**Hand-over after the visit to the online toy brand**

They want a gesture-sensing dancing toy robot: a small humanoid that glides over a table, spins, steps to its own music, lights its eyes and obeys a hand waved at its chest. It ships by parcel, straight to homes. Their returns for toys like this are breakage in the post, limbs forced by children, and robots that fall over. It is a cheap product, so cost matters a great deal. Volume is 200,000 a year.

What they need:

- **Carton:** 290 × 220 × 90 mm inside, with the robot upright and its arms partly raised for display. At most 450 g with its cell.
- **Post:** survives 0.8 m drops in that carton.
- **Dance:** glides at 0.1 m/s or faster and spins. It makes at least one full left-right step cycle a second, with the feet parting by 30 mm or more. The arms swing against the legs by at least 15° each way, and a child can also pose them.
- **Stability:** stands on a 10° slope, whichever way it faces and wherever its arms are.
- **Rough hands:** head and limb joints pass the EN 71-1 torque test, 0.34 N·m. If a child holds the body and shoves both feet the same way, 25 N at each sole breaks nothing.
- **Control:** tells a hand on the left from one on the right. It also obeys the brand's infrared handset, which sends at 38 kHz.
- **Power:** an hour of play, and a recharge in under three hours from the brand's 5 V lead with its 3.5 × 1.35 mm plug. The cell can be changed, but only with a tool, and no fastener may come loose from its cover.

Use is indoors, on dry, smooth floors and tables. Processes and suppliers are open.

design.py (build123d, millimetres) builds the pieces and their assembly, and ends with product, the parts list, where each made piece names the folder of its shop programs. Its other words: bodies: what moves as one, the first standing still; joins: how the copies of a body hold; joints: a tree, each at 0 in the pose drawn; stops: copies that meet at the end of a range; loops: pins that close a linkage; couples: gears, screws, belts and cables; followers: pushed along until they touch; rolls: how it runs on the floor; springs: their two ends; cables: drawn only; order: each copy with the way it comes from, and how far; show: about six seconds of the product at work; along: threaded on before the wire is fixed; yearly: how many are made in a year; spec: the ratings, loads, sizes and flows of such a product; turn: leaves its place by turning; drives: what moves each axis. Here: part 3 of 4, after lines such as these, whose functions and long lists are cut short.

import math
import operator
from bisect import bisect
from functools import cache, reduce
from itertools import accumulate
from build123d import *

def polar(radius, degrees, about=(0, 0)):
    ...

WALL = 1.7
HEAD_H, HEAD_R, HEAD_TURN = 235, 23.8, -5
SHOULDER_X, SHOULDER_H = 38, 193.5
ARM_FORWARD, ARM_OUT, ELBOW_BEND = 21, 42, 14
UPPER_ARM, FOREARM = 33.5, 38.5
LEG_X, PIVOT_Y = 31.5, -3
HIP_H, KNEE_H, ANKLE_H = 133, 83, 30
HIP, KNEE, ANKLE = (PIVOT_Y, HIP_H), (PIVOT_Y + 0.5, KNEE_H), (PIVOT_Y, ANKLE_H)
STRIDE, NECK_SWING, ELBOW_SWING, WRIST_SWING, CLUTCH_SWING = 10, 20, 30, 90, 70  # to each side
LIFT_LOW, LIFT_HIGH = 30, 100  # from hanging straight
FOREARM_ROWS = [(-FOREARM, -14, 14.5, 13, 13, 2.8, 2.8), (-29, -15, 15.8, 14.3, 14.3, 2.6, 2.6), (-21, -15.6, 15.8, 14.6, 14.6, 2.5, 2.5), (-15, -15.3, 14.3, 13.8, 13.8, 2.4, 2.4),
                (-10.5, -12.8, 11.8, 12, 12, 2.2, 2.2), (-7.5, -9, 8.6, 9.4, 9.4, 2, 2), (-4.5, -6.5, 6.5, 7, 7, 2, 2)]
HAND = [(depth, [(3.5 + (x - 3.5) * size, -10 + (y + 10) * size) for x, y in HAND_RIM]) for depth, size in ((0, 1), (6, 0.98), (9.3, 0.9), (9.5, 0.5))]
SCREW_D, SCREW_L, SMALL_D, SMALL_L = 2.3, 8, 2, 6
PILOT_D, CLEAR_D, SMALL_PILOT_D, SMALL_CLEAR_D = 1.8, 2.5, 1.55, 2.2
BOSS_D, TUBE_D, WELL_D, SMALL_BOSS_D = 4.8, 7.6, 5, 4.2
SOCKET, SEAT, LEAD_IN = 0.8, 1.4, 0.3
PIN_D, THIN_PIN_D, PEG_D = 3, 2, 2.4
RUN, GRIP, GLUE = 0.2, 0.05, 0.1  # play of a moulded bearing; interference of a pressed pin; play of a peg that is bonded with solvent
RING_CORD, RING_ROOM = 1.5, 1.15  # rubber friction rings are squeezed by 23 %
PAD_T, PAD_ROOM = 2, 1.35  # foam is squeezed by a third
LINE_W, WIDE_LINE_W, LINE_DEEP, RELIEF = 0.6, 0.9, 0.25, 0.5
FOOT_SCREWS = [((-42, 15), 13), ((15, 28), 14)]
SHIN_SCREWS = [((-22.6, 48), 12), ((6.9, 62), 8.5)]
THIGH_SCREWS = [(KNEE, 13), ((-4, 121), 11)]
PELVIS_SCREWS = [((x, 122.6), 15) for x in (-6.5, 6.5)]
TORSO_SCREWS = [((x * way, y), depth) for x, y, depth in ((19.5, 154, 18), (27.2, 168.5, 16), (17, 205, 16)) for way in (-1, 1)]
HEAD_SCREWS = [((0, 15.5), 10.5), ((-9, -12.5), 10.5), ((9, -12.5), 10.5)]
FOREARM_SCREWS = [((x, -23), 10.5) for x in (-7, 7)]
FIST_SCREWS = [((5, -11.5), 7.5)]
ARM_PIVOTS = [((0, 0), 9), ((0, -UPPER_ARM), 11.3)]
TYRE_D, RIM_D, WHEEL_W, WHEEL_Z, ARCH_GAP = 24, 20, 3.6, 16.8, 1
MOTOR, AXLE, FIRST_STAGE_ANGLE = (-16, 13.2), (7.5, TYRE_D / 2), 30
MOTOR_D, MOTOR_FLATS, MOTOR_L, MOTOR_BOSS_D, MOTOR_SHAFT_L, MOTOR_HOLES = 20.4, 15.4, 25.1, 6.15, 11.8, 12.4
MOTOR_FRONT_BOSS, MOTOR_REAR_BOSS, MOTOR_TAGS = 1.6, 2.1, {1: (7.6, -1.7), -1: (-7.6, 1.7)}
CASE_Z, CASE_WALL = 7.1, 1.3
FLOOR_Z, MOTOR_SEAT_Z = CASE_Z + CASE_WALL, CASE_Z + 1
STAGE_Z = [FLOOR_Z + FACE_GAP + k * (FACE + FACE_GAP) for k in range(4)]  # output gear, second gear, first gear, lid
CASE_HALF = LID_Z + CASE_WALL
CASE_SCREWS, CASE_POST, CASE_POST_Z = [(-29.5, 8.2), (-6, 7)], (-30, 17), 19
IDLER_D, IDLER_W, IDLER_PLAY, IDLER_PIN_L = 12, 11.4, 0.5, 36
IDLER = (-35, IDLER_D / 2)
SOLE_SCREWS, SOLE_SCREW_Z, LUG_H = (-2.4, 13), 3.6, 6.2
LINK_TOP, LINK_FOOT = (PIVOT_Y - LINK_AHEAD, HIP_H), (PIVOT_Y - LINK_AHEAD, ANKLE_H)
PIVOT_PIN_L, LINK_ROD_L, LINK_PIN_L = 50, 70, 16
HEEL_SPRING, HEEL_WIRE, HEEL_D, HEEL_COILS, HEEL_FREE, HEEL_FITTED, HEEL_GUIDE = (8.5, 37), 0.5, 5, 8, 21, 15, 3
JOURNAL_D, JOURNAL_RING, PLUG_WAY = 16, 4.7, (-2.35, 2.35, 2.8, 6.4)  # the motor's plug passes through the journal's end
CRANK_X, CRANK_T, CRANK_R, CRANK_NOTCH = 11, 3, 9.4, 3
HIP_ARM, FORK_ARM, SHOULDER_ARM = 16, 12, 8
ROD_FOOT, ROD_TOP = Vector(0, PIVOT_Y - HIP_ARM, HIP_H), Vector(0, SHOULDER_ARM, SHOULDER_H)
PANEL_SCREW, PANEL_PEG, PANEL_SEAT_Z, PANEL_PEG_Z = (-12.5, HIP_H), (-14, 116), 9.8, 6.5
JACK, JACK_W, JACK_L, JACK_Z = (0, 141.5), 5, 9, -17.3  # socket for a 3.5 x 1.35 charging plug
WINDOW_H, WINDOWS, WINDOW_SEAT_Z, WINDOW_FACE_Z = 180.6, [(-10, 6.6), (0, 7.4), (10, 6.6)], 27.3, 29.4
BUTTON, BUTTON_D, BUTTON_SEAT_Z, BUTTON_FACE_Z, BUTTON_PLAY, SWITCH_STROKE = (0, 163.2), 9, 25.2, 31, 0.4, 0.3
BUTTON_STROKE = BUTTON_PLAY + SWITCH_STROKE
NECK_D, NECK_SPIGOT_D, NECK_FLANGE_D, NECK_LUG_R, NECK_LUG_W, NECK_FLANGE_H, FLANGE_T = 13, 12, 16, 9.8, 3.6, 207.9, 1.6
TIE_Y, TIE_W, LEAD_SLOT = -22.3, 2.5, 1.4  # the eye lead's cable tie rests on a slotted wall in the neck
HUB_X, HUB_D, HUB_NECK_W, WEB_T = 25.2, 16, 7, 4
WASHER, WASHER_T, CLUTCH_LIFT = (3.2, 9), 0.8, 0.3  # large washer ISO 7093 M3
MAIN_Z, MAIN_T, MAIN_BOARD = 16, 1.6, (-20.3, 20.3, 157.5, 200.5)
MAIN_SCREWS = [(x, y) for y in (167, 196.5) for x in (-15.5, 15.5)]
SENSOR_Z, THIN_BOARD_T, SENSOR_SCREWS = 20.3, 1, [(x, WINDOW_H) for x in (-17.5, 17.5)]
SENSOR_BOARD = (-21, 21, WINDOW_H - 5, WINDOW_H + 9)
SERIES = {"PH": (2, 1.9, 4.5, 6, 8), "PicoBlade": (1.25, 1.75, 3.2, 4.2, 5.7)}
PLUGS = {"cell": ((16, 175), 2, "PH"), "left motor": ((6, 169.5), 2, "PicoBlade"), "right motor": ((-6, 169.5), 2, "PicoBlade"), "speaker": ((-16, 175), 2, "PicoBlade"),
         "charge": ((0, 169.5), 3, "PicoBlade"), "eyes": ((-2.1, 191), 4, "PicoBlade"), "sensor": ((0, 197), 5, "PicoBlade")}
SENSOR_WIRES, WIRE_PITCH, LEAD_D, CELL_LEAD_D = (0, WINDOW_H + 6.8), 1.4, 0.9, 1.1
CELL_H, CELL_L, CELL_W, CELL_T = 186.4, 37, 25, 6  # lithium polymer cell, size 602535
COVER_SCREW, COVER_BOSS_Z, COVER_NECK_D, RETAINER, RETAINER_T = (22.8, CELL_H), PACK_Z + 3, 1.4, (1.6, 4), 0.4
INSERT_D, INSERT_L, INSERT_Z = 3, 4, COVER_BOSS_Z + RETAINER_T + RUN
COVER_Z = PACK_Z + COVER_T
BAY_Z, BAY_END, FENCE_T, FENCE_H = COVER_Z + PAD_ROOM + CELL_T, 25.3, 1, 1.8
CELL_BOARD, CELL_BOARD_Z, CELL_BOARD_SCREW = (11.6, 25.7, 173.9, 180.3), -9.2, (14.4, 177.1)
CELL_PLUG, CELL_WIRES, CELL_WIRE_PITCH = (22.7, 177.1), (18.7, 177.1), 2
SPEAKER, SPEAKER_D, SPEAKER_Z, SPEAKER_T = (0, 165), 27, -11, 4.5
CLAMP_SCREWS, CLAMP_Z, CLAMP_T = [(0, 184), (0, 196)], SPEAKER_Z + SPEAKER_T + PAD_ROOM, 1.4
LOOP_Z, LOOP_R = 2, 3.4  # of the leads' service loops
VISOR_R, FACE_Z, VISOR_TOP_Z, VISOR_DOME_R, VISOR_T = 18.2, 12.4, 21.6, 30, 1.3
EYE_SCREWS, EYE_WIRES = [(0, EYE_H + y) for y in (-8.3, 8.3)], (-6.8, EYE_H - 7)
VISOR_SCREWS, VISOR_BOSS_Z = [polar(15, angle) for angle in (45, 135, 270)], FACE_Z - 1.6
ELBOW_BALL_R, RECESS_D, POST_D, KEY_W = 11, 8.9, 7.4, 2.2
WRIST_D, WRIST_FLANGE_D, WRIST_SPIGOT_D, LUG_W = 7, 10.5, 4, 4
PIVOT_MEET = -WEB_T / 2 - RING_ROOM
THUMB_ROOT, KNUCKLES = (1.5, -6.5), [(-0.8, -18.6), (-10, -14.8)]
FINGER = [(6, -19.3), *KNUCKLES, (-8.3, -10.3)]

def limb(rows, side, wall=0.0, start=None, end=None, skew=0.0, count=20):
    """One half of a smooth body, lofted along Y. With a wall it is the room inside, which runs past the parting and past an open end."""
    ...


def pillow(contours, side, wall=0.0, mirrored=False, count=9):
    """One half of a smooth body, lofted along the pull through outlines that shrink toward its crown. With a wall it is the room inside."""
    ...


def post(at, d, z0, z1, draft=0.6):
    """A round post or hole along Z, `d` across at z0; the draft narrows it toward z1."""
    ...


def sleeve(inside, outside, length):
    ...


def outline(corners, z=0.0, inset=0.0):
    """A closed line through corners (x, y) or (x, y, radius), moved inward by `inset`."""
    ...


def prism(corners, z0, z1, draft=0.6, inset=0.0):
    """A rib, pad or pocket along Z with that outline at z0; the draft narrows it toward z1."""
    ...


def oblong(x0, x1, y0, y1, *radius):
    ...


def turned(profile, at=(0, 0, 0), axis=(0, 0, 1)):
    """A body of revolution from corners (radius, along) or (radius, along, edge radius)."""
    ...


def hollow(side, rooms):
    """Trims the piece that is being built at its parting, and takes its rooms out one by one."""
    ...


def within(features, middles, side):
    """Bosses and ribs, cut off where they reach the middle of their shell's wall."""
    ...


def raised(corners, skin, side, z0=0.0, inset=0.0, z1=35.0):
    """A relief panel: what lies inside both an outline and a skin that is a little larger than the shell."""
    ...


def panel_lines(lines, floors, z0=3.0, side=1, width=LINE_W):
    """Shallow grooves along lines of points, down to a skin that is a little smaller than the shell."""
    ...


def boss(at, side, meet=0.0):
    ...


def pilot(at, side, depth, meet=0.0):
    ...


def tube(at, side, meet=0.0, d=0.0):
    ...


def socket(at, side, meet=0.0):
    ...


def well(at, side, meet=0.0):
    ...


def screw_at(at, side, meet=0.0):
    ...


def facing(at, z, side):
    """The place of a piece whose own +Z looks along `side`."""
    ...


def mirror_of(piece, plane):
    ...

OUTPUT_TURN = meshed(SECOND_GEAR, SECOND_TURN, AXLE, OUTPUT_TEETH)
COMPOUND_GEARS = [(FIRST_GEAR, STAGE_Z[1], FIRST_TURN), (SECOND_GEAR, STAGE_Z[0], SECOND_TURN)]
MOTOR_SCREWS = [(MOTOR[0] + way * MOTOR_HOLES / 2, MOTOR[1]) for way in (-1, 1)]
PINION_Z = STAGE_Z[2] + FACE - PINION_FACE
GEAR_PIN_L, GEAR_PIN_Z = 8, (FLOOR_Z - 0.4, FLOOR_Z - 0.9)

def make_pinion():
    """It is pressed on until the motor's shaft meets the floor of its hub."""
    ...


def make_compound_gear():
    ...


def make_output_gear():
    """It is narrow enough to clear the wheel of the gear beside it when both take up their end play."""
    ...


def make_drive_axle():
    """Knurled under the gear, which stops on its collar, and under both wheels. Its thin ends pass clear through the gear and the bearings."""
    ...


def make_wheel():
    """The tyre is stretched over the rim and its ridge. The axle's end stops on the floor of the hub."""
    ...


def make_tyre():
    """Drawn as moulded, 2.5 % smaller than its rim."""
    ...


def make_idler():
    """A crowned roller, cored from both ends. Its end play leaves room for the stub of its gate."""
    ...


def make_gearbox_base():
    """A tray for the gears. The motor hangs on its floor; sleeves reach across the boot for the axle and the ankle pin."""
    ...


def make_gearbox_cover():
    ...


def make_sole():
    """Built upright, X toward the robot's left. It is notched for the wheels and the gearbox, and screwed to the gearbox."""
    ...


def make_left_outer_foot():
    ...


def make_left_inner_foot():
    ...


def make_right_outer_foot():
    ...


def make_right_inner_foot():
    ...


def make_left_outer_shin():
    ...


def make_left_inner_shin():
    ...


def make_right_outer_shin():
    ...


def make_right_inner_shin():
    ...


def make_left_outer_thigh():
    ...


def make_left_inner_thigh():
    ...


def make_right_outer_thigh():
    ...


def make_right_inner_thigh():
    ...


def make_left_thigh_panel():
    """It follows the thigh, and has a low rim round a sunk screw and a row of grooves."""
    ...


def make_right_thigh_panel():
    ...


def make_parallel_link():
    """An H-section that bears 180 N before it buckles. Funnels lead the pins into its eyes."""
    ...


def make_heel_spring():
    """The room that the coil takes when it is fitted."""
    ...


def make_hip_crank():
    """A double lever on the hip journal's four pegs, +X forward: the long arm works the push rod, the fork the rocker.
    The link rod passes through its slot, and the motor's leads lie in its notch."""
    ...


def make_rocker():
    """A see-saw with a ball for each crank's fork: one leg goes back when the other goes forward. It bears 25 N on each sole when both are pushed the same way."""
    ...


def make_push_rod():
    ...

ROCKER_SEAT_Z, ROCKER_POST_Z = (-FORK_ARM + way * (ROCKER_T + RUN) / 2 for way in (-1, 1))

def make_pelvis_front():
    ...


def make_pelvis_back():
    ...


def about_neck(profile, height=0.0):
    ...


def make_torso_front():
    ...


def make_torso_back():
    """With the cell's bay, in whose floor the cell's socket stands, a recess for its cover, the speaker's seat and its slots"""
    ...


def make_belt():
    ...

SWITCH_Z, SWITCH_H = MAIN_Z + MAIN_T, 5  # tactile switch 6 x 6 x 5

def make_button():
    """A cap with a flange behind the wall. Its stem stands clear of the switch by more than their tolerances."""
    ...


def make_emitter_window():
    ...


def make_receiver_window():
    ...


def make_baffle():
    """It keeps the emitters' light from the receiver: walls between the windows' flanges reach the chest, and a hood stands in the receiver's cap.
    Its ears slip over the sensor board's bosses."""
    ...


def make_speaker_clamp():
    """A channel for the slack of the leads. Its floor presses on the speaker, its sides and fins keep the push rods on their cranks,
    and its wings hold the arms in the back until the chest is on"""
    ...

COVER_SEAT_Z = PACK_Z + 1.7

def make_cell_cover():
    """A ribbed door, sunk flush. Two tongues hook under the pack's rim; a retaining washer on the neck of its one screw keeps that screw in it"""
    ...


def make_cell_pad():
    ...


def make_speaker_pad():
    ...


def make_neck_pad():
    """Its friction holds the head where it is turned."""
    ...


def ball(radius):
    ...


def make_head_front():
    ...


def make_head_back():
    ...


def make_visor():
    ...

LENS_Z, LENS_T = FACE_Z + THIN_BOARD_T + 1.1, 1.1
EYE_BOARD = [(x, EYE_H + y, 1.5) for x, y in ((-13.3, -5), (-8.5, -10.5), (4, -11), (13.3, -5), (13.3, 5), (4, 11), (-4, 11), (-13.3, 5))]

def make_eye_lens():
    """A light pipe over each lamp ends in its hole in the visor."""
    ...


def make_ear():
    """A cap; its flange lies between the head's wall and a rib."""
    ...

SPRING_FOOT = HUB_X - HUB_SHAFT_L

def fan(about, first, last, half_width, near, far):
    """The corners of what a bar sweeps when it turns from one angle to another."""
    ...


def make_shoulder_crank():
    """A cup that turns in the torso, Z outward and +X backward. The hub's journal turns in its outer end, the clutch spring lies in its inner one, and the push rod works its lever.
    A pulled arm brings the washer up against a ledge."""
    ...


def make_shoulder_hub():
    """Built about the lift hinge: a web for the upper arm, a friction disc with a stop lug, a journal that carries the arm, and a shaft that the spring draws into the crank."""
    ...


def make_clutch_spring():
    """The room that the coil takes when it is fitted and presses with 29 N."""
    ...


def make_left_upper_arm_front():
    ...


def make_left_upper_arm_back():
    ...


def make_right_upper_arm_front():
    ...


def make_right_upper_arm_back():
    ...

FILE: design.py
@cache
def forearm_bodies(side, wall=0.0):
    return [limb(FOREARM_ROWS, side, wall, start=(4, "flat"), count=18), ball(ELBOW_BALL_R - wall)]


WRIST_RING_Y = WALL + RUN + FLANGE_T  # from the forearm's end to the friction ring


def forearm_notches():
    ring = WRIST_RING_Y + RING_ROOM
    return [about_neck([(0, -2), ((WRIST_D + RUN) / 2, -1), ((WRIST_D + RUN) / 2, WALL + 0.5), ((WRIST_SPIGOT_D + RUN) / 2, WALL + 0.5), ((WRIST_SPIGOT_D + RUN) / 2, ring + 2.5), (0, ring + 2.5)], FOREARM)]


def forearm_pockets(side):
    """A recess down to the elbow's web; in front, a fan in which the upper arm's key ends the swing."""
    recess = [turned([(0, 0), ((BOSS_D + RUN) / 2, 0), ((BOSS_D + RUN) / 2, WEB_T / 2), (RECESS_D / 2, WEB_T / 2), (RECESS_D / 2 + 0.15, 14), (0, 14)], axis=(0, 0, side))]
    if side > 0:
        return [*recess, prism(fan((0, 0), 90 - ELBOW_SWING, 90 + ELBOW_SWING, KEY_W / 2, 2, 12), WEB_T / 2, 14, -0.6)]
    return [*recess, *(well(at, side) for at, _ in FOREARM_SCREWS)]


@cache
def forearm_half(side):
    rib = WRIST_RING_Y + RING_ROOM - FOREARM
    with BuildPart() as half:
        add(forearm_bodies(side))
        hollow(side, forearm_bodies(side, WALL))
        inside = [tube((0, 0), side, 0, RECESS_D + 2.6), prism(oblong(-20, 20, rib + 0.03, rib + 1.25), 0, side * 25, -0.55), *((boss if side > 0 else tube)(at, side) for at, _ in FOREARM_SCREWS)]
        if side < 0:  # the wrist's lug lies down on one of these
            inside += [prism(oblong(way * (WRIST_FLANGE_D / 2 + 0.4), way * (WRIST_FLANGE_D / 2 + 2), WALL - 0.3 - FOREARM, rib + 0.5), -LUG_W / 2, -25, -0.55) for way in (-1, 1)]
        add(within(inside, forearm_bodies(side, WALL / 2), side))
        add([*forearm_notches(), *forearm_pockets(side), *(pilot(at, side, depth) if side > 0 else socket(at, side) for at, depth in FOREARM_SCREWS)], mode=Mode.SUBTRACT)
        if side > 0:
            add(panel_lines([[(-13, -33.5), (13.5, -33.5)], [(-9, -17), (-5, -13.8), (1, -12.6), (7, -13.5)]], [limb(FOREARM_ROWS, side, LINE_DEEP, start=(4, "flat"), count=18)], 6), mode=Mode.SUBTRACT)
    return half.part


def make_left_forearm_front():
    return forearm_half(1)


def make_left_forearm_back():
    return forearm_half(-1)


def make_right_forearm_front():
    return mirror_of(forearm_half(1), Plane.YZ)


def make_right_forearm_back():
    return mirror_of(forearm_half(-1), Plane.YZ)


def finger_face(points, width, z):
    return Face(Wire.make_polygon([(*p, z) for p in points], close=False).offset_2d(width / 2))


def finger(points, width, z0, z1):
    """A bar along a line of joints, with a rounded back."""
    with BuildPart() as bar:
        extrude(finger_face(points, width, z0), abs(z1 - z0), dir=(0, 0, z1 - z0), taper=1)
        fillet(bar.edges().group_by(Axis.Z)[-1 if z1 > z0 else 0], width / 3)
    return bar.part


def knob(at, d, z0, z1, side):
    return turned([(0, z0), (d / 2, z0), (d / 2 - 0.15, z1, d / 4), (0, z1)], (*at, 0), (0, 0, side))


HAND_WALL, THUMB_W, THUMB_Z = 1.5, 4.8, 4
THUMB = [THUMB_ROOT, (-7, -5.2), (-11.3, -5.5)]


@cache
def fist_half(side):
    """Two curled fingers, half of the hand with its plate, and half of the wrist's flanged peg; the front half has the thumb."""
    flange, peg = WRIST_FLANGE_D / 2, WRIST_D / 2
    with BuildPart() as half:
        add([pillow(HAND, side), raised([(6.5, 3), (18, 3), (18, -12.5), (5, -12.5, 1), (7.5, -7, 4)], pillow(HAND, side, -0.6), side),
             finger(FINGER, 4, 0, side * 7.6), finger([(x - 0.4, y - 1.5) for x, y in FINGER[:3]], 4.2, 0, side * 4.2), *(knob(at, 5.6, 0, 8.6, side) for at in KNUCKLES),
             about_neck([(0, -3), (peg, -3), (peg, WALL + RUN), (flange, WALL + RUN + 0.03), (flange, WRIST_RING_Y - 0.03), (WRIST_SPIGOT_D / 2, WRIST_RING_Y),
                         (WRIST_SPIGOT_D / 2, WRIST_RING_Y + 3), (0, WRIST_RING_Y + 3.1)])])
        if side > 0:
            add([finger(THUMB, THUMB_W, THUMB_Z, 9.8), knob(THUMB_ROOT, 8.8, 7, 10.8, side), knob(THUMB_ROOT, 5.4, 10, 11.8, side),
                 prism(oblong(-LUG_W / 2, LUG_W / 2, WALL + RUN + 0.15, WRIST_RING_Y - 0.1), flange - 1, flange + 1.8, 0)])
        hollow(side, [pillow(HAND, side, HAND_WALL)])
        add(within([(boss if side > 0 else tube)(at, side) for at, _ in FIST_SCREWS], [pillow(HAND, side, HAND_WALL / 2)], side))
        add([cut for at, depth in FIST_SCREWS for cut in ([pilot(at, side, depth)] if side > 0 else [socket(at, side), well(at, side)])], mode=Mode.SUBTRACT)
    return half.part


def make_left_fist_front():
    return fist_half(1)


def make_left_fist_back():
    return fist_half(-1)


def make_right_fist_front():
    return mirror_of(fist_half(1), Plane.YZ)


def make_right_fist_back():
    return mirror_of(fist_half(-1), Plane.YZ)


# ---------------------------------------------------------------- boards
def board(corners, thickness, holes):
    with BuildPart() as bare:
        extrude(Face(outline(corners)), thickness, dir=(0, 0, 1))
        with Locations(*[(*at, thickness) for at in holes]):
            Hole(SMALL_CLEAR_D / 2)
    return bare.part


MAIN_OUTLINE = oblong(*MAIN_BOARD, 2)
SENSOR_OUTLINE = oblong(*SENSOR_BOARD, 2)
CELL_OUTLINE = oblong(*CELL_BOARD, 2)


def make_main_board():
    return board(MAIN_OUTLINE, MAIN_T, MAIN_SCREWS)


def make_sensor_board():
    return board(SENSOR_OUTLINE, THIN_BOARD_T, SENSOR_SCREWS)


def make_cell_board():
    return board(CELL_OUTLINE, MAIN_T, [CELL_BOARD_SCREW])


def make_eye_board():
    return board(EYE_BOARD, THIN_BOARD_T, EYE_SCREWS)


# ---------------------------------------------------------------- bought parts
def pan_screw(d, length, head_d, head_h, tip_d, tip_l):
    with BuildPart() as screw:
        with BuildSketch(Plane.XZ):
            Polygon((0, -length), (tip_d / 2, -length), (d / 2, tip_l - length), (d / 2, 0), (head_d / 2, 0), (head_d / 2, head_h * 0.57), (head_d / 3, head_h), (0, head_h), align=None)
        revolve(axis=Axis.Z)
        with BuildSketch(Plane.XY.offset(head_h)):
            Rectangle(d, d / 4)
            Rectangle(d / 4, d)
        extrude(amount=-head_h / 2, mode=Mode.SUBTRACT)
    return screw.part


def make_shell_screw():
    return pan_screw(SCREW_D, SCREW_L, 4.4, 1.9, 0.5, 0.8 * SCREW_D)


def make_small_screw(length=SMALL_L):
    return pan_screw(SMALL_D, length, 3.8, 1.65, 0.4, 0.8 * SMALL_D)


def make_motor_screw():
    return pan_screw(2, 3, 4, 1.6, 1.5, 0.25)


COVER_SCREW_L, COVER_NECK_L = 6, 3


def make_cover_screw():
    with BuildPart() as screw:
        add(pan_screw(2, COVER_SCREW_L, 4, 1.6, 1.5, 0.25))
        add(turned([(COVER_NECK_D / 2, 0), (1, 0), (1, -COVER_NECK_L), (COVER_NECK_D / 2, -COVER_NECK_L)]), mode=Mode.SUBTRACT)
    return screw.part


def make_pin(d, length):
    with BuildPart() as pin:
        Cylinder(d / 2, length, align=(Align.CENTER, Align.CENTER, Align.MIN))
        chamfer(pin.edges().filter_by(GeomType.CIRCLE), d / 10)
    return pin.part


def make_washer():
    return sleeve(*WASHER, WASHER_T)


def make_retaining_washer():
    return sleeve(*RETAINER, RETAINER_T)


def make_cover_insert():
    return sleeve(2, INSERT_D, -INSERT_L)


def make_friction_ring(inside):
    with BuildPart() as ring:
        Torus((inside + RING_CORD) / 2, RING_CORD / 2)
    return ring.part


TAG_L, TAG_W, TAG_Z = 2.6, 1.4, -MOTOR_L - 1.6

def make_motor_can():
    """Its face is at z = 0; the two solder tags on its far end are bent up for their leads."""
    with BuildPart() as can:
        with BuildSketch():
            Circle(MOTOR_D / 2)
            Rectangle(MOTOR_D, MOTOR_FLATS, mode=Mode.INTERSECT)
        extrude(amount=-MOTOR_L)
        add(post((0, 0), MOTOR_BOSS_D, -MOTOR_L - MOTOR_REAR_BOSS, MOTOR_FRONT_BOSS, 0))
        add([prism(oblong(x - TAG_W / 2, x + TAG_W / 2, y - 0.15, y + up), TAG_Z - 0.15, z, 0) for x, y in MOTOR_TAGS.values() for up, z in ((0.15, -MOTOR_L), (TAG_L, TAG_Z + 0.15))])
        add([post((0, 0), THIN_PIN_D + 0.04, -MOTOR_L, MOTOR_FRONT_BOSS, 0), *(post((x, 0), 2, 0, -2.5, 0) for x in (-MOTOR_HOLES / 2, MOTOR_HOLES / 2))], mode=Mode.SUBTRACT)
    return can.part


def make_motor_shaft():
    with BuildPart() as shaft:
        with BuildSketch(Plane.XY.offset(-MOTOR_L)):
            Circle(THIN_PIN_D / 2)
        extrude(amount=MOTOR_L + MOTOR_SHAFT_L)
        chamfer(shaft.edges().sort_by(Axis.Z)[-1], 0.2)
    return shaft.part


def make_speaker():
    """Its cone looks along -Z. The leads are soldered to two pads on its basket"""
    rim = SPEAKER_D / 2
    with BuildPart() as speaker:
        with BuildSketch(Plane.XZ):
            Polygon((0, 1.2), (4, 1.8), (rim - 1.5, 0.5), (rim - 1.5, 0), (rim, 0), (rim, 2), (7, 2.8), (7, SPEAKER_T), (0, SPEAKER_T), align=None)
        revolve(axis=Axis.Z)
    return speaker.part


def make_cell():
    with BuildPart() as cell:
        Box(CELL_L, CELL_W, CELL_T, align=(Align.CENTER, Align.CENTER, Align.MIN))
        fillet(cell.edges().filter_by(Axis.X), 1)
    return cell.part


def make_charging_socket():
    """Its mouth is at z = 0. The leads are soldered to two tags on its back"""
    with BuildPart() as jack:
        Box(JACK_W, JACK_W, JACK_L, align=(Align.CENTER, Align.CENTER, Align.MIN))
        with BuildSketch():
            Circle(3.7 / 2)
            Circle(1.3 / 2, mode=Mode.SUBTRACT)
        extrude(amount=JACK_L - 1.5, mode=Mode.SUBTRACT)
    return jack.part


SWITCH_W, SWITCH_BODY_H, PLUNGER_D, PLUNGER_L = 6, 3.5, 3.5, 2.5


def make_switch_body():
    with BuildPart() as body:
        Box(SWITCH_W, SWITCH_W, SWITCH_BODY_H, align=(Align.CENTER, Align.CENTER, Align.MIN))
        add(post((0, 0), PLUNGER_D + 0.1, SWITCH_H - PLUNGER_L - SWITCH_STROKE, SWITCH_H, 0), mode=Mode.SUBTRACT)
    return body.part


def make_switch_plunger():
    with BuildPart() as plunger:
        with BuildSketch(Plane.XY.offset(SWITCH_H)):
            Circle(PLUNGER_D / 2)
        extrude(amount=-PLUNGER_L)
    return plunger.part


def make_cable_tie():
    """Pulled tight round the flat eye lead, its tail cut off."""
    with BuildPart() as tie:
        with BuildSketch():
            SlotCenterToCenter(3 * WIRE_PITCH, LEAD_D + 2)
            with Locations((0, 2.2)):
                Rectangle(3.4, 3)
            SlotCenterToCenter(3 * WIRE_PITCH, LEAD_D, mode=Mode.SUBTRACT)
        extrude(amount=TIE_W)
    return tie.part


def make_socket(pins, series):
    """A shroud with a keyway."""
    pitch, over, width, height, _ = SERIES[series]
    with BuildPart() as shroud:
        Box(pins * pitch + over, width, height, align=(Align.CENTER, Align.CENTER, Align.MIN))
        add(make_plug(pins, series, GRIP), mode=Mode.SUBTRACT)
    return shroud.part


def make_plug(pins, series, less=0.0):
    pitch, over, width, height, mated = SERIES[series]
    with BuildPart() as plug:
        with BuildSketch(Plane.XY.offset(1.2)):
            Rectangle(pins * pitch + over - 1.1 - less, width - 1.2 - less)
            with Locations((0, width / 4)):
                Rectangle(1, width / 2)
        extrude(amount=height - 1.2)
        with BuildSketch(Plane.XY.offset(height)):
            Rectangle(pins * pitch + over - 0.1, width)
        extrude(amount=mated - height)
    return plug.part


# ---------------------------------------------------------------- places
HANDS = {"left": 1, "right": -1}
BODY = Location(Plane.XZ)
HIPS = Pos(0, PIVOT_Y, 0) * BODY
HEAD = Pos(0, 0, HEAD_H) * Rot(0, 0, HEAD_TURN) * BODY
LEG = {k: Location(Plane.YZ.offset(k * LEG_X)) for k in (1, -1)}
SHOULDER = {k: Pos(k * SHOULDER_X, 0, SHOULDER_H) * Rot(-ARM_FORWARD, 0, 0) * BODY for k in (1, -1)}
ARM = {k: SHOULDER[k] * Rot(0, 0, k * ARM_OUT) for k in (1, -1)}
LOWER_ARM = {k: ARM[k] * Pos(0, -UPPER_ARM) * Rot(0, 0, -k * ELBOW_BEND) for k in (1, -1)}
WRIST = {k: LOWER_ARM[k] * Pos(0, -FOREARM) for k in (1, -1)}
HIP_CRANK = {k: Location(Plane((k * (CRANK_X + CRANK_T / 2), PIVOT_Y, HIP_H), (0, -1, 0), (-1, 0, 0))) for k in (1, -1)}
SHOULDER_CRANK = {k: Location(Plane((0, 0, SHOULDER_H), (0, 1, 0), (k, 0, 0))) for k in (1, -1)}
PUSH_ROD = {k: Location(Plane((ROD_FOOT + ROD_TOP) / 2 + (k * (CRANK_X - RUN), 0, 0), (ROD_TOP - ROD_FOOT) * k, (k, 0, 0))) for k in (1, -1)}
ALONG_Y = Rot(-90, 0, 0)
WHEELS = [LEG[k] * facing(AXLE, side * WHEEL_Z, side) for k in (1, -1) for side in (1, -1)]
SOCKETS = {name: BODY * facing(at, MAIN_Z, -1) for name, (at, *_) in PLUGS.items()} | {"bay": BODY * facing(CELL_PLUG, CELL_BOARD_Z, -1) * Rot(0, 0, 90)}
CELL_PAIRS, SMALL_PAIRS = ["cell", "bay"], ["left motor", "right motor", "speaker"]

SHELL_SCREWS = {"pelvis": [HIPS * screw_at(at, -1) for at, _ in PELVIS_SCREWS], "rocker": [HIPS * Pos(0, HIP_H, ROCKER_POST_Z + WASHER_T)],
                "torso": [BODY * screw_at(at, -1) for at, _ in TORSO_SCREWS], "head": [HEAD * screw_at(at, -1) for at, _ in HEAD_SCREWS]}
SMALL_SCREWS = {"main board": [BODY * facing(at, MAIN_Z, -1) for at in MAIN_SCREWS], "sensor board": [BODY * facing(at, SENSOR_Z, -1) for at in SENSOR_SCREWS],
                "visor": [HEAD * facing(at, VISOR_BOSS_Z - SEAT, -1) for at in VISOR_SCREWS],
                "speaker": [BODY * facing(at, CLAMP_Z + CLAMP_T, 1) for at in CLAMP_SCREWS], "cell board": [BODY * facing(CELL_BOARD_SCREW, CELL_BOARD_Z + MAIN_T, 1)]}
for hand, k in HANDS.items():
    for name, screws in (("foot", FOOT_SCREWS), ("shin", SHIN_SCREWS), ("thigh", THIGH_SCREWS)):
        SHELL_SCREWS[f"{hand} {name}"] = [LEG[k] * screw_at(at, -k) for at, _ in screws]
    for name, frame, screws, meet in (("upper arm", ARM, ARM_PIVOTS, PIVOT_MEET), ("forearm", LOWER_ARM, FOREARM_SCREWS, 0), ("fist", WRIST, FIST_SCREWS, 0)):
        SHELL_SCREWS[f"{hand} {name}"] = [frame[k] * screw_at((k * x, y), -1, meet) for (x, y), _ in screws]
    SHELL_SCREWS |= {f"{hand} crank": [HIP_CRANK[k] * facing((0, -JOURNAL_RING), k * CRANK_T / 2, k)], f"{hand} clutch": [SHOULDER_CRANK[k] * facing((0, 0), SPRING_FOOT - WASHER_T, -1)]}
    SMALL_SCREWS |= {f"{hand} gearbox": [LEG[k] * Pos(*at, CASE_HALF) for at in CASE_SCREWS], f"{hand} panel": [LEG[k] * screw_at(PANEL_SCREW, k, k * (PANEL_SEAT_Z - SOCKET))],
                     f"{hand} sole": [facing((k * LEG_X + SOLE_SCREW_Z, y), LUG_H - SEAT, -1) for y in SOLE_SCREWS]}

if __name__ == "__main__":
    assembly = Compound(children=[
        BODY * make_torso_back(),  # Torso back-1
        BODY * make_torso_front(),  # Torso front-1
        BODY * make_belt(),  # Belt-1
        BODY * Pos(*BUTTON) * make_button(),  # Button-1
        *[BODY * Pos(x, WINDOW_H) * make_emitter_window() for x, _ in WINDOWS[::2]],  # Emitter window
        BODY * Pos(0, WINDOW_H) * make_receiver_window(),  # Receiver window-1
        BODY * Pos(0, WINDOW_H) * make_baffle(),  # Baffle-1
        BODY * Pos(0, 0, SENSOR_Z) * make_sensor_board(),  # Sensor board-1
        BODY * Pos(0, 0, MAIN_Z) * make_main_board(),  # Main board-1
        BODY * Pos(*BUTTON, SWITCH_Z) * make_switch_body(),  # Switch body-1
        BODY * Pos(*BUTTON, SWITCH_Z) * make_switch_plunger(),  # Switch plunger-1
        BODY * Pos(0, 0, CELL_BOARD_Z) * make_cell_board(),  # Cell board-1
        *[SOCKETS[name] * make_socket(2, "PH") for name in CELL_PAIRS],  # Two-pin socket
        *[SOCKETS[name] * make_plug(2, "PH") for name in CELL_PAIRS],  # Two-pin plug
        *[SOCKETS[name] * make_socket(2, "PicoBlade") for name in SMALL_PAIRS],  # Small socket
        *[SOCKETS[name] * make_plug(2, "PicoBlade") for name in SMALL_PAIRS],  # Small plug
        SOCKETS["charge"] * make_socket(3, "PicoBlade"),  # Three-pin socket-1
        SOCKETS["charge"] * make_plug(3, "PicoBlade"),  # Three-pin plug-1
        SOCKETS["eyes"] * make_socket(4, "PicoBlade"),  # Eye socket-1
        SOCKETS["eyes"] * make_plug(4, "PicoBlade"),  # Eye plug-1
        SOCKETS["sensor"] * make_socket(5, "PicoBlade"),  # Sensor socket-1
        SOCKETS["sensor"] * make_plug(5, "PicoBlade"),  # Sensor plug-1
        BODY * Pos(*SPEAKER, SPEAKER_Z) * make_speaker(),  # Speaker-1
        BODY * Pos(*SPEAKER, CLAMP_Z - PAD_T) * make_speaker_pad(),  # Speaker pad-1
        BODY * make_speaker_clamp(),  # Speaker clamp-1
        BODY * Pos(0, CELL_H, BAY_Z - CELL_T) * make_cell(),  # Cell-1
        BODY * Pos(0, CELL_H, COVER_Z) * make_cell_pad(),  # Cell pad-1
        BODY * make_cell_cover(),  # Cell cover-1
        BODY * facing(COVER_SCREW, COVER_SEAT_Z, -1) * make_cover_screw(),  # Cover screw-1
        BODY * facing(COVER_SCREW, INSERT_Z, -1) * make_retaining_washer(),  # Retaining washer-1
        BODY * facing(COVER_SCREW, INSERT_Z, -1) * make_cover_insert(),  # Cover insert-1
        HIPS * make_pelvis_front(),  # Pelvis front-1
        HIPS * make_pelvis_back(),  # Pelvis back-1
        HIPS * Pos(*JACK, JACK_Z) * make_charging_socket(),  # Charging socket-1
        HIPS * Pos(0, HIP_H, -FORK_ARM) * make_rocker(),  # Rocker-1
        HIPS * Pos(0, HIP_H, ROCKER_POST_Z) * make_washer(),  # Rocker washer-1
        LEG[1] * Pos(*HIP, -LEG_X - PIVOT_PIN_L / 2) * make_pin(PIN_D, PIVOT_PIN_L),  # Hip pin-1
        LEG[1] * Pos(*LINK_TOP, -LEG_X - LINK_ROD_L / 2) * make_pin(PIN_D, LINK_ROD_L),  # Link rod-1
        HEAD * make_head_front(),  # Head front-1
        HEAD * make_head_back(),  # Head back-1
        HEAD * make_visor(),  # Visor-1
        HEAD * make_eye_lens(),  # Eye lens-1
        HEAD * Pos(0, 0, FACE_Z) * make_eye_board(),  # Eye board-1
        *[HEAD * Pos(*at, LENS_Z + LENS_T) * make_small_screw(SCREW_L) for at in EYE_SCREWS],  # Eye screw
        *[HEAD * Rot(0, k * 90, 0) * make_ear() for k in (1, -1)],  # Ear
        HEAD * Pos(0, TIE_Y) * ALONG_Y * make_cable_tie(),  # Cable tie-1
        Pos(0, 0, NECK_FLANGE_H - PAD_ROOM) * make_neck_pad(),  # Neck pad-1
        *[SHOULDER_CRANK[k] * make_shoulder_crank() for k in (1, -1)],  # Shoulder crank
        *[SHOULDER_CRANK[k] * Pos(0, 0, SPRING_FOOT) * make_clutch_spring() for k in (1, -1)],  # Clutch spring
        *[SHOULDER_CRANK[k] * Pos(0, 0, SPRING_FOOT - WASHER_T) * make_washer() for k in (1, -1)],  # Clutch washer
        *[SHOULDER[k] * Rot(0, 90 - k * 90, 0) * make_shoulder_hub() for k in (1, -1)],  # Shoulder hub
        *[PUSH_ROD[k] * make_push_rod() for k in (1, -1)],  # Push rod
        ARM[1] * make_left_upper_arm_front(),  # Left upper arm front-1
        ARM[1] * make_left_upper_arm_back(),  # Left upper arm back-1
        ARM[-1] * make_right_upper_arm_front(),  # Right upper arm front-1
        ARM[-1] * make_right_upper_arm_back(),  # Right upper arm back-1
        *[ARM[k] * Pos(*at, PIVOT_MEET + RING_ROOM / 2) * make_friction_ring(5) for k in (1, -1) for at, _ in ARM_PIVOTS],  # Hinge ring
        LOWER_ARM[1] * make_left_forearm_front(),  # Left forearm front-1
        LOWER_ARM[1] * make_left_forearm_back(),  # Left forearm back-1
        LOWER_ARM[-1] * make_right_forearm_front(),  # Right forearm front-1
        LOWER_ARM[-1] * make_right_forearm_back(),  # Right forearm back-1
        *[WRIST[k] * Pos(0, WRIST_RING_Y + RING_ROOM / 2) * ALONG_Y * make_friction_ring(WRIST_SPIGOT_D) for k in (1, -1)],  # Wrist ring
        WRIST[1] * make_left_fist_front(),  # Left fist front-1
        WRIST[1] * make_left_fist_back(),  # Left fist back-1
        WRIST[-1] * make_right_fist_front(),  # Right fist front-1
        WRIST[-1] * make_right_fist_back(),  # Right fist back-1
        *[HIP_CRANK[k] * make_hip_crank() for k in (1, -1)],  # Hip crank
        LEG[1] * make_left_outer_thigh(),  # Left outer thigh-1
        LEG[1] * make_left_inner_thigh(),  # Left inner thigh-1
        LEG[-1] * make_right_outer_thigh(),  # Right outer thigh-1
        LEG[-1] * make_right_inner_thigh(),  # Right inner thigh-1
        LEG[1] * make_left_thigh_panel(),  # Left thigh panel-1
        LEG[-1] * make_right_thigh_panel(),  # Right thigh panel-1
        LEG[1] * make_left_outer_shin(),  # Left outer shin-1
        LEG[1] * make_left_inner_shin(),  # Left inner shin-1
        LEG[-1] * make_right_outer_shin(),  # Right outer shin-1
        LEG[-1] * make_right_inner_shin(),  # Right inner shin-1
        LEG[1] * make_left_outer_foot(),  # Left outer foot-1
        LEG[1] * make_left_inner_foot(),  # Left inner foot-1
        LEG[-1] * make_right_outer_foot(),  # Right outer foot-1
        LEG[-1] * make_right_inner_foot(),  # Right inner foot-1
        *[Pos(k * LEG_X, 0, 0) * make_sole() for k in (1, -1)],  # Sole
        *[LEG[k] * Pos(*LINK_FOOT) * make_parallel_link() for k in (1, -1)],  # Parallel link
        *[LEG[k] * Pos(*LINK_FOOT, -LINK_PIN_L / 2) * make_pin(PIN_D, LINK_PIN_L) for k in (1, -1)],  # Link pin
        *[LEG[k] * Pos(*HEEL_SPRING) * ALONG_Y * make_heel_spring() for k in (1, -1)],  # Heel spring
        *[LEG[k] * Pos(*ANKLE, -PIVOT_PIN_L / 2) * make_pin(PIN_D, PIVOT_PIN_L) for k in (1, -1)],  # Ankle pin
        *[LEG[k] * make_gearbox_base() for k in (1, -1)],  # Gearbox base
        *[LEG[k] * make_gearbox_cover() for k in (1, -1)],  # Gearbox cover
        *[LEG[k] * Pos(*MOTOR, CASE_Z) * make_motor_can() for k in (1, -1)],  # Motor
        *[LEG[k] * Pos(*MOTOR, CASE_Z) * make_motor_shaft() for k in (1, -1)],  # Motor shaft
        *[LEG[k] * Pos(*at, MOTOR_SEAT_Z) * make_motor_screw() for k in (1, -1) for at in MOTOR_SCREWS],  # Motor screw
        *[LEG[k] * Pos(*MOTOR, PINION_Z) * make_pinion() for k in (1, -1)],  # Pinion
        *[LEG[k] * Pos(*at, z) * Rot(0, 0, turn) * make_compound_gear() for k in (1, -1) for at, z, turn in COMPOUND_GEARS],  # Compound gear
        *[LEG[k] * Pos(*at, z) * make_pin(THIN_PIN_D, GEAR_PIN_L) for k in (1, -1) for (at, _, _), z in zip(COMPOUND_GEARS, GEAR_PIN_Z)],  # Gear pin
        *[LEG[k] * Pos(*AXLE, STAGE_Z[0]) * Rot(0, 0, OUTPUT_TURN) * make_output_gear() for k in (1, -1)],  # Output gear
        *[LEG[k] * Pos(*AXLE) * make_drive_axle() for k in (1, -1)],  # Drive axle
        *[place * make_wheel() for place in WHEELS],  # Wheel
        *[place * make_tyre() for place in WHEELS],  # Tyre
        *[LEG[k] * Pos(*IDLER) * make_idler() for k in (1, -1)],  # Idler
        *[LEG[k] * Pos(*IDLER, -IDLER_PIN_L / 2) * make_pin(THIN_PIN_D, IDLER_PIN_L) for k in (1, -1)],  # Idler pin
        *[place * make_shell_screw() for places in SHELL_SCREWS.values() for place in places],  # Shell screw
        *[place * make_small_screw() for places in SMALL_SCREWS.values() for place in places],  # Small screw
    ])


# ---------------------------------------------------------------- product
def numbered(name, groups):
    """The names of the copies in each group of places."""
    ends = accumulate(len(places) for places in groups.values())
    return {key: [f"{name}-{n + 1}" for n in range(end - len(places), end)] for (key, places), end in zip(groups.items(), ends)}


def point(frame, *at):
    return [round(v, 3) for v in (frame * Pos(*at)).position]


def heading(frame, *way):
    return [round(v, 5) for v in Vector(point(frame, *(Vector(way) * 1000))) / 1000 - frame.position / 1000]


def hinge(name, on, moves, frame, at, axis=(0, 0, 1), **more):
    return {"name": name, "type": "hinge", "on": on, "moves": moves, "at": point(frame, *at), "axis": heading(frame, *axis), **more}


def stop(joint, at, *between):
    return {"joint": joint, "at": at, "between": list(between)}


def put(copies, frame, side=1, travel=30, way=(0, 0, 1)):
    """A step of assembly: the copies come in along the frame's Z, from that side."""
    return {"put": [copies] if isinstance(copies, str) else copies, "from": heading(frame, *(Vector(way) * side)), "travel": travel}


def group(name, first, *steps):
    return {"group": name, "steps": [{"put": [first] if isinstance(first, str) else first}, *steps]}


def cable(d, finish, *stretches):
    """Stretches of (body, frame, points); the cable runs smoothly through them."""
    stations = [(body, Vector(point(frame, *at))) for body, frame, points in stretches for at in points]
    steps = [(b - a).normalized() for (_, a), (_, b) in zip(stations, stations[1:])]
    ways = [(a + b).normalized() for a, b in zip(steps[:1] + steps, steps + steps[-1:])]
    return {"d": d, "finish": finish, "through": [[body, list(at), [round(v, 3) for v in way]] for (body, at), way in zip(stations, ways)]}


def plugged(name, pin=0.0, out=2.5):
    """The last stretch of a lead, into its plug."""
    pitch, *_, mated = SERIES["PH" if name in CELL_PAIRS else "PicoBlade"]
    return "torso", SOCKETS[name], [(pin * pitch, 0, mated + out), (pin * pitch, 0, mated)]


def u_turn(centre, first, last):
    return [polar(LOOP_R, first + (last - first) * step / 4, centre) for step in range(5)]


def service_loop(x, start, turn, end):
    """Slack in the clamp's channel: along its floor to a turn, and back to the height of a socket."""
    way, low, high = math.copysign(LOOP_R, turn - start), LOOP_Z - LOOP_R, LOOP_Z + LOOP_R
    bend = u_turn((turn - way, LOOP_Z), -90, 90 if way > 0 else -270)
    return "torso", BODY, [(x, y, z) for y, z in ((start, low), (start + way, low), (turn - 2 * way, low), *bend, (turn - 2 * way, high), (end + 2 * way, high), (end + way, high), (end + 0.3 * way, high + 1))]


def side_loop(k, apart):
    """Slack beside the channel, in two folds."""
    x, z = 13, 1.5
    folds = [(x, 164, z - 2 * LOOP_R), *((x, *at) for at in u_turn((158, z - LOOP_R), -90, -270)), (x, 161, z), (x, 178, z),
             *((*at, z) for at in u_turn((x + LOOP_R, 181), 180, 0)), (18.5, 177, z + 1)]
    return "torso", BODY, [(k * x + apart, y, z + apart) for x, y, z in folds]


def made(material, finish, *names):
    return {name: {"folder": name.lower().replace(" ", "_"), "material": material, "finish": finish} for name in names}


def bought(name, finish, material, grams, **more):
    return {"bought": name, "finish": finish, "material": material, "grams": grams, **more}


SCREW, SMALL = numbered("Shell screw", SHELL_SCREWS), numbered("Small screw", SMALL_SCREWS)
X, WORLD = (1, 0, 0), Location()
MOTOR_NAME, SWITCH_NAME = "brushed DC motor size 130, 3 V 3600 rpm, 0.53 A stalled, shaft end knurled", "tactile switch 6 x 6 x 5, 12 V 50 mA"

pieces = {
    **made("ABS", "white plastic", "Torso front", "Torso back", "Cell cover", "Speaker clamp", "Pelvis front", "Pelvis back", "Head front", "Head back", "Sole",
           *(f"{hand} {half} {link}" for hand in ("Left", "Right") for half in ("outer", "inner") for link in ("thigh", "shin", "foot")),
           *(f"{hand} {link} {half}" for hand in ("Left", "Right") for link in ("upper arm", "forearm") for half in ("front", "back"))),
    **made("ABS", "#85878d paint", "Button", "Left thigh panel", "Right thigh panel"),
    **made("ABS", "#a2a5ac paint", "Belt", *(f"{hand} fist {half}" for hand in ("Left", "Right") for half in ("front", "back"))),
    **made("ABS", "#7b7e88 plastic", "Ear"),
    **made("ABS", "black plastic", "Visor", "Baffle", "Parallel link"),
    **made("PC", "black plastic", "Emitter window", "Receiver window"),
    **made("PC", "#f01818 plastic", "Eye lens"),
    **made("PA6", "black plastic", "Shoulder hub"),
    **made("PA6", "white plastic", "Pinion"),
    **made("acetal (POM)", "white plastic", "Gearbox base", "Gearbox cover", "Wheel", "Compound gear", "Output gear", "Idler", "Hip crank", "Rocker", "Push rod", "Shoulder crank"),
    **made("TPE", "grey rubber", "Tyre"),
    **made("foam", "black foam", "Cell pad", "Speaker pad", "Neck pad"),
    **made("cold-heading steel C10C", "nickel", "Drive axle"),
    **made("spring steel", "spring steel", "Clutch spring", "Heel spring"),
    **made("FR4", "green plastic", "Main board", "Sensor board", "Eye board", "Cell board"),
    "Motor": bought(MOTOR_NAME, "zinc steel", "steel", 23,
                    threads=[{"male": False, "d": 2, "pitch": 0.4, "from": [x, 0, 0], "to": [x, 0, -2.5]} for x in (-MOTOR_HOLES / 2, MOTOR_HOLES / 2)]),
    "Motor shaft": bought(MOTOR_NAME, "steel", "steel", 1),
    "Cell": bought("lithium polymer cell 602535, 3.7 V 500 mAh, 2.5 A peak, with protection circuit and a PTC thermistor in series", "aluminium", "aluminium", 11),
    "Speaker": bought("speaker 27 mm, 8 ohm 1 W", "black plastic", "steel", 5),
    "Charging socket": bought("DC socket 3.5 x 1.35, 5 V 1 A", "black plastic", "PA6", 0.6),
    "Switch body": bought(SWITCH_NAME, "black plastic", "PA6", 0.2),
    "Switch plunger": bought(SWITCH_NAME, "black plastic", "PA6", 0.05),
    **{f"Two-pin {part}": bought(f"JST PH {part}, 2 pins, 2 A", "white plastic", "PA6", 0.1) for part in ("socket", "plug")},
    **{f"{name} {part}": bought(f"Molex PicoBlade {part}, {pins} pins, 1 A", "white plastic", "PA6", pins / 50)
       for name, pins in (("Small", 2), ("Three-pin", 3), ("Eye", 4), ("Sensor", 5)) for part in ("socket", "plug")},
    "Cover screw": bought(f"captive pan head screw M2 x {COVER_SCREW_L}, necked", "zinc steel", "steel", 0.2,
                          threads=[{"male": True, "d": 2, "pitch": 0.4, "from": [0, 0, -COVER_NECK_L], "to": [0, 0, -COVER_SCREW_L]}]),
    "Retaining washer": bought("nylon retaining washer for M2 screws, which springs over the thread", "white plastic", "PA6", 0.01, flexible=True),
    "Cover insert": {"bought": f"INSERT M2x{INSERT_L}"},
    "Shell screw": {"bought": f"TAPPING {SCREW_D}x{SCREW_L}"},
    "Small screw": {"bought": f"TAPPING {SMALL_D}x{SMALL_L}"},
    "Eye screw": {"bought": f"TAPPING {SMALL_D}x{SCREW_L}"},
    "Motor screw": {"bought": "ISO7045 M2x3"},  # pre-coated with thread locker
    "Cable tie": bought(f"cable tie {TIE_W} mm", "white plastic", "PA6", 0.1),
    **{name: bought("large washer ISO 7093 M3", "zinc steel", "steel", 0.35) for name in ("Rocker washer", "Clutch washer")},
    **{name: {"bought": f"ISO2338 {d}x{length}"} for name, d, length in (("Hip pin", PIN_D, PIVOT_PIN_L), ("Ankle pin", PIN_D, PIVOT_PIN_L), ("Link rod", PIN_D, LINK_ROD_L),
                                                                         ("Link pin", PIN_D, LINK_PIN_L), ("Gear pin", THIN_PIN_D, GEAR_PIN_L), ("Idler pin", THIN_PIN_D, IDLER_PIN_L))},
    **{name: {"bought": f"ORING {inside}x{RING_CORD}"} for name, inside in (("Hinge ring", 5), ("Wrist ring", WRIST_SPIGOT_D))},
}

SOCKET_COPIES = ["Two-pin socket-1", *(f"Small socket-{n + 1}" for n in range(len(SMALL_PAIRS))), "Three-pin socket-1", "Eye socket-1", "Sensor socket-1"]  # on the main board
PLUG_COPIES = [name.replace("socket", "plug") for name in SOCKET_COPIES]
NECK_RANGE, CLUTCH_RANGE = [-NECK_SWING - HEAD_TURN, NECK_SWING - HEAD_TURN], [ARM_FORWARD - CLUTCH_SWING, ARM_FORWARD + CLUTCH_SWING]
LIFT_RANGE = [LIFT_LOW - ARM_OUT, LIFT_HIGH - ARM_OUT]

bodies = {"torso": ["Torso back-1"], "head": ["Head front-1", "Head back-1", "Visor-1", "Eye lens-1", "Eye board-1", "Eye screw-1", "Eye screw-2", "Ear-1", "Ear-2", "Cable tie-1", *SCREW["head"], *SMALL["visor"]],
          "button": ["Button-1"], "plunger": ["Switch plunger-1"], "rocker": ["Rocker-1"]}
joins = [["Belt-1", "Torso front-1", "glue"], ["Switch body-1", "Main board-1", "solder"], ["Cell pad-1", "Cell cover-1", "glue"], ["Speaker pad-1", "Speaker clamp-1", "glue"],
         ["Cover insert-1", "Torso back-1", "press"], ["Two-pin socket-2", "Cell board-1", "solder"], *([socket, "Main board-1", "solder"] for socket in SOCKET_COPIES),
         ["Two-pin plug-2", "Two-pin socket-2", "press"], *([plug, socket, "press"] for plug, socket in zip(PLUG_COPIES, SOCKET_COPIES))]  # the plugs hold by a friction lock and can be pulled
joints = [hinge("neck", "torso", "head", WORLD, (0, 0, NECK_FLANGE_H), range=NECK_RANGE, holds_by=["Neck pad-1", "Head front-1"]),
          *({"name": name, "type": "slide", "on": "torso", "moves": name, "at": point(BODY, *BUTTON, z), "axis": [0, 1, 0], "range": [0, stroke]}
            for name, z, stroke in (("button", BUTTON_SEAT_Z, BUTTON_STROKE), ("plunger", SWITCH_Z + SWITCH_BODY_H, SWITCH_STROKE)))]
stops = [stop("neck", NECK_RANGE[0], "Head front-1", "Torso front-1"), stop("neck", NECK_RANGE[1], "Head back-1", "Torso back-1"),
         stop("button", 0, "Button-1", "Torso front-1"), stop("button", BUTTON_STROKE, "Button-1", "Switch plunger-1"), stop("plunger", SWITCH_STROKE, "Switch plunger-1", "Switch body-1")]
loops, couples, springs, drives, wheels, limb_steps = [], [], [], [], [], []
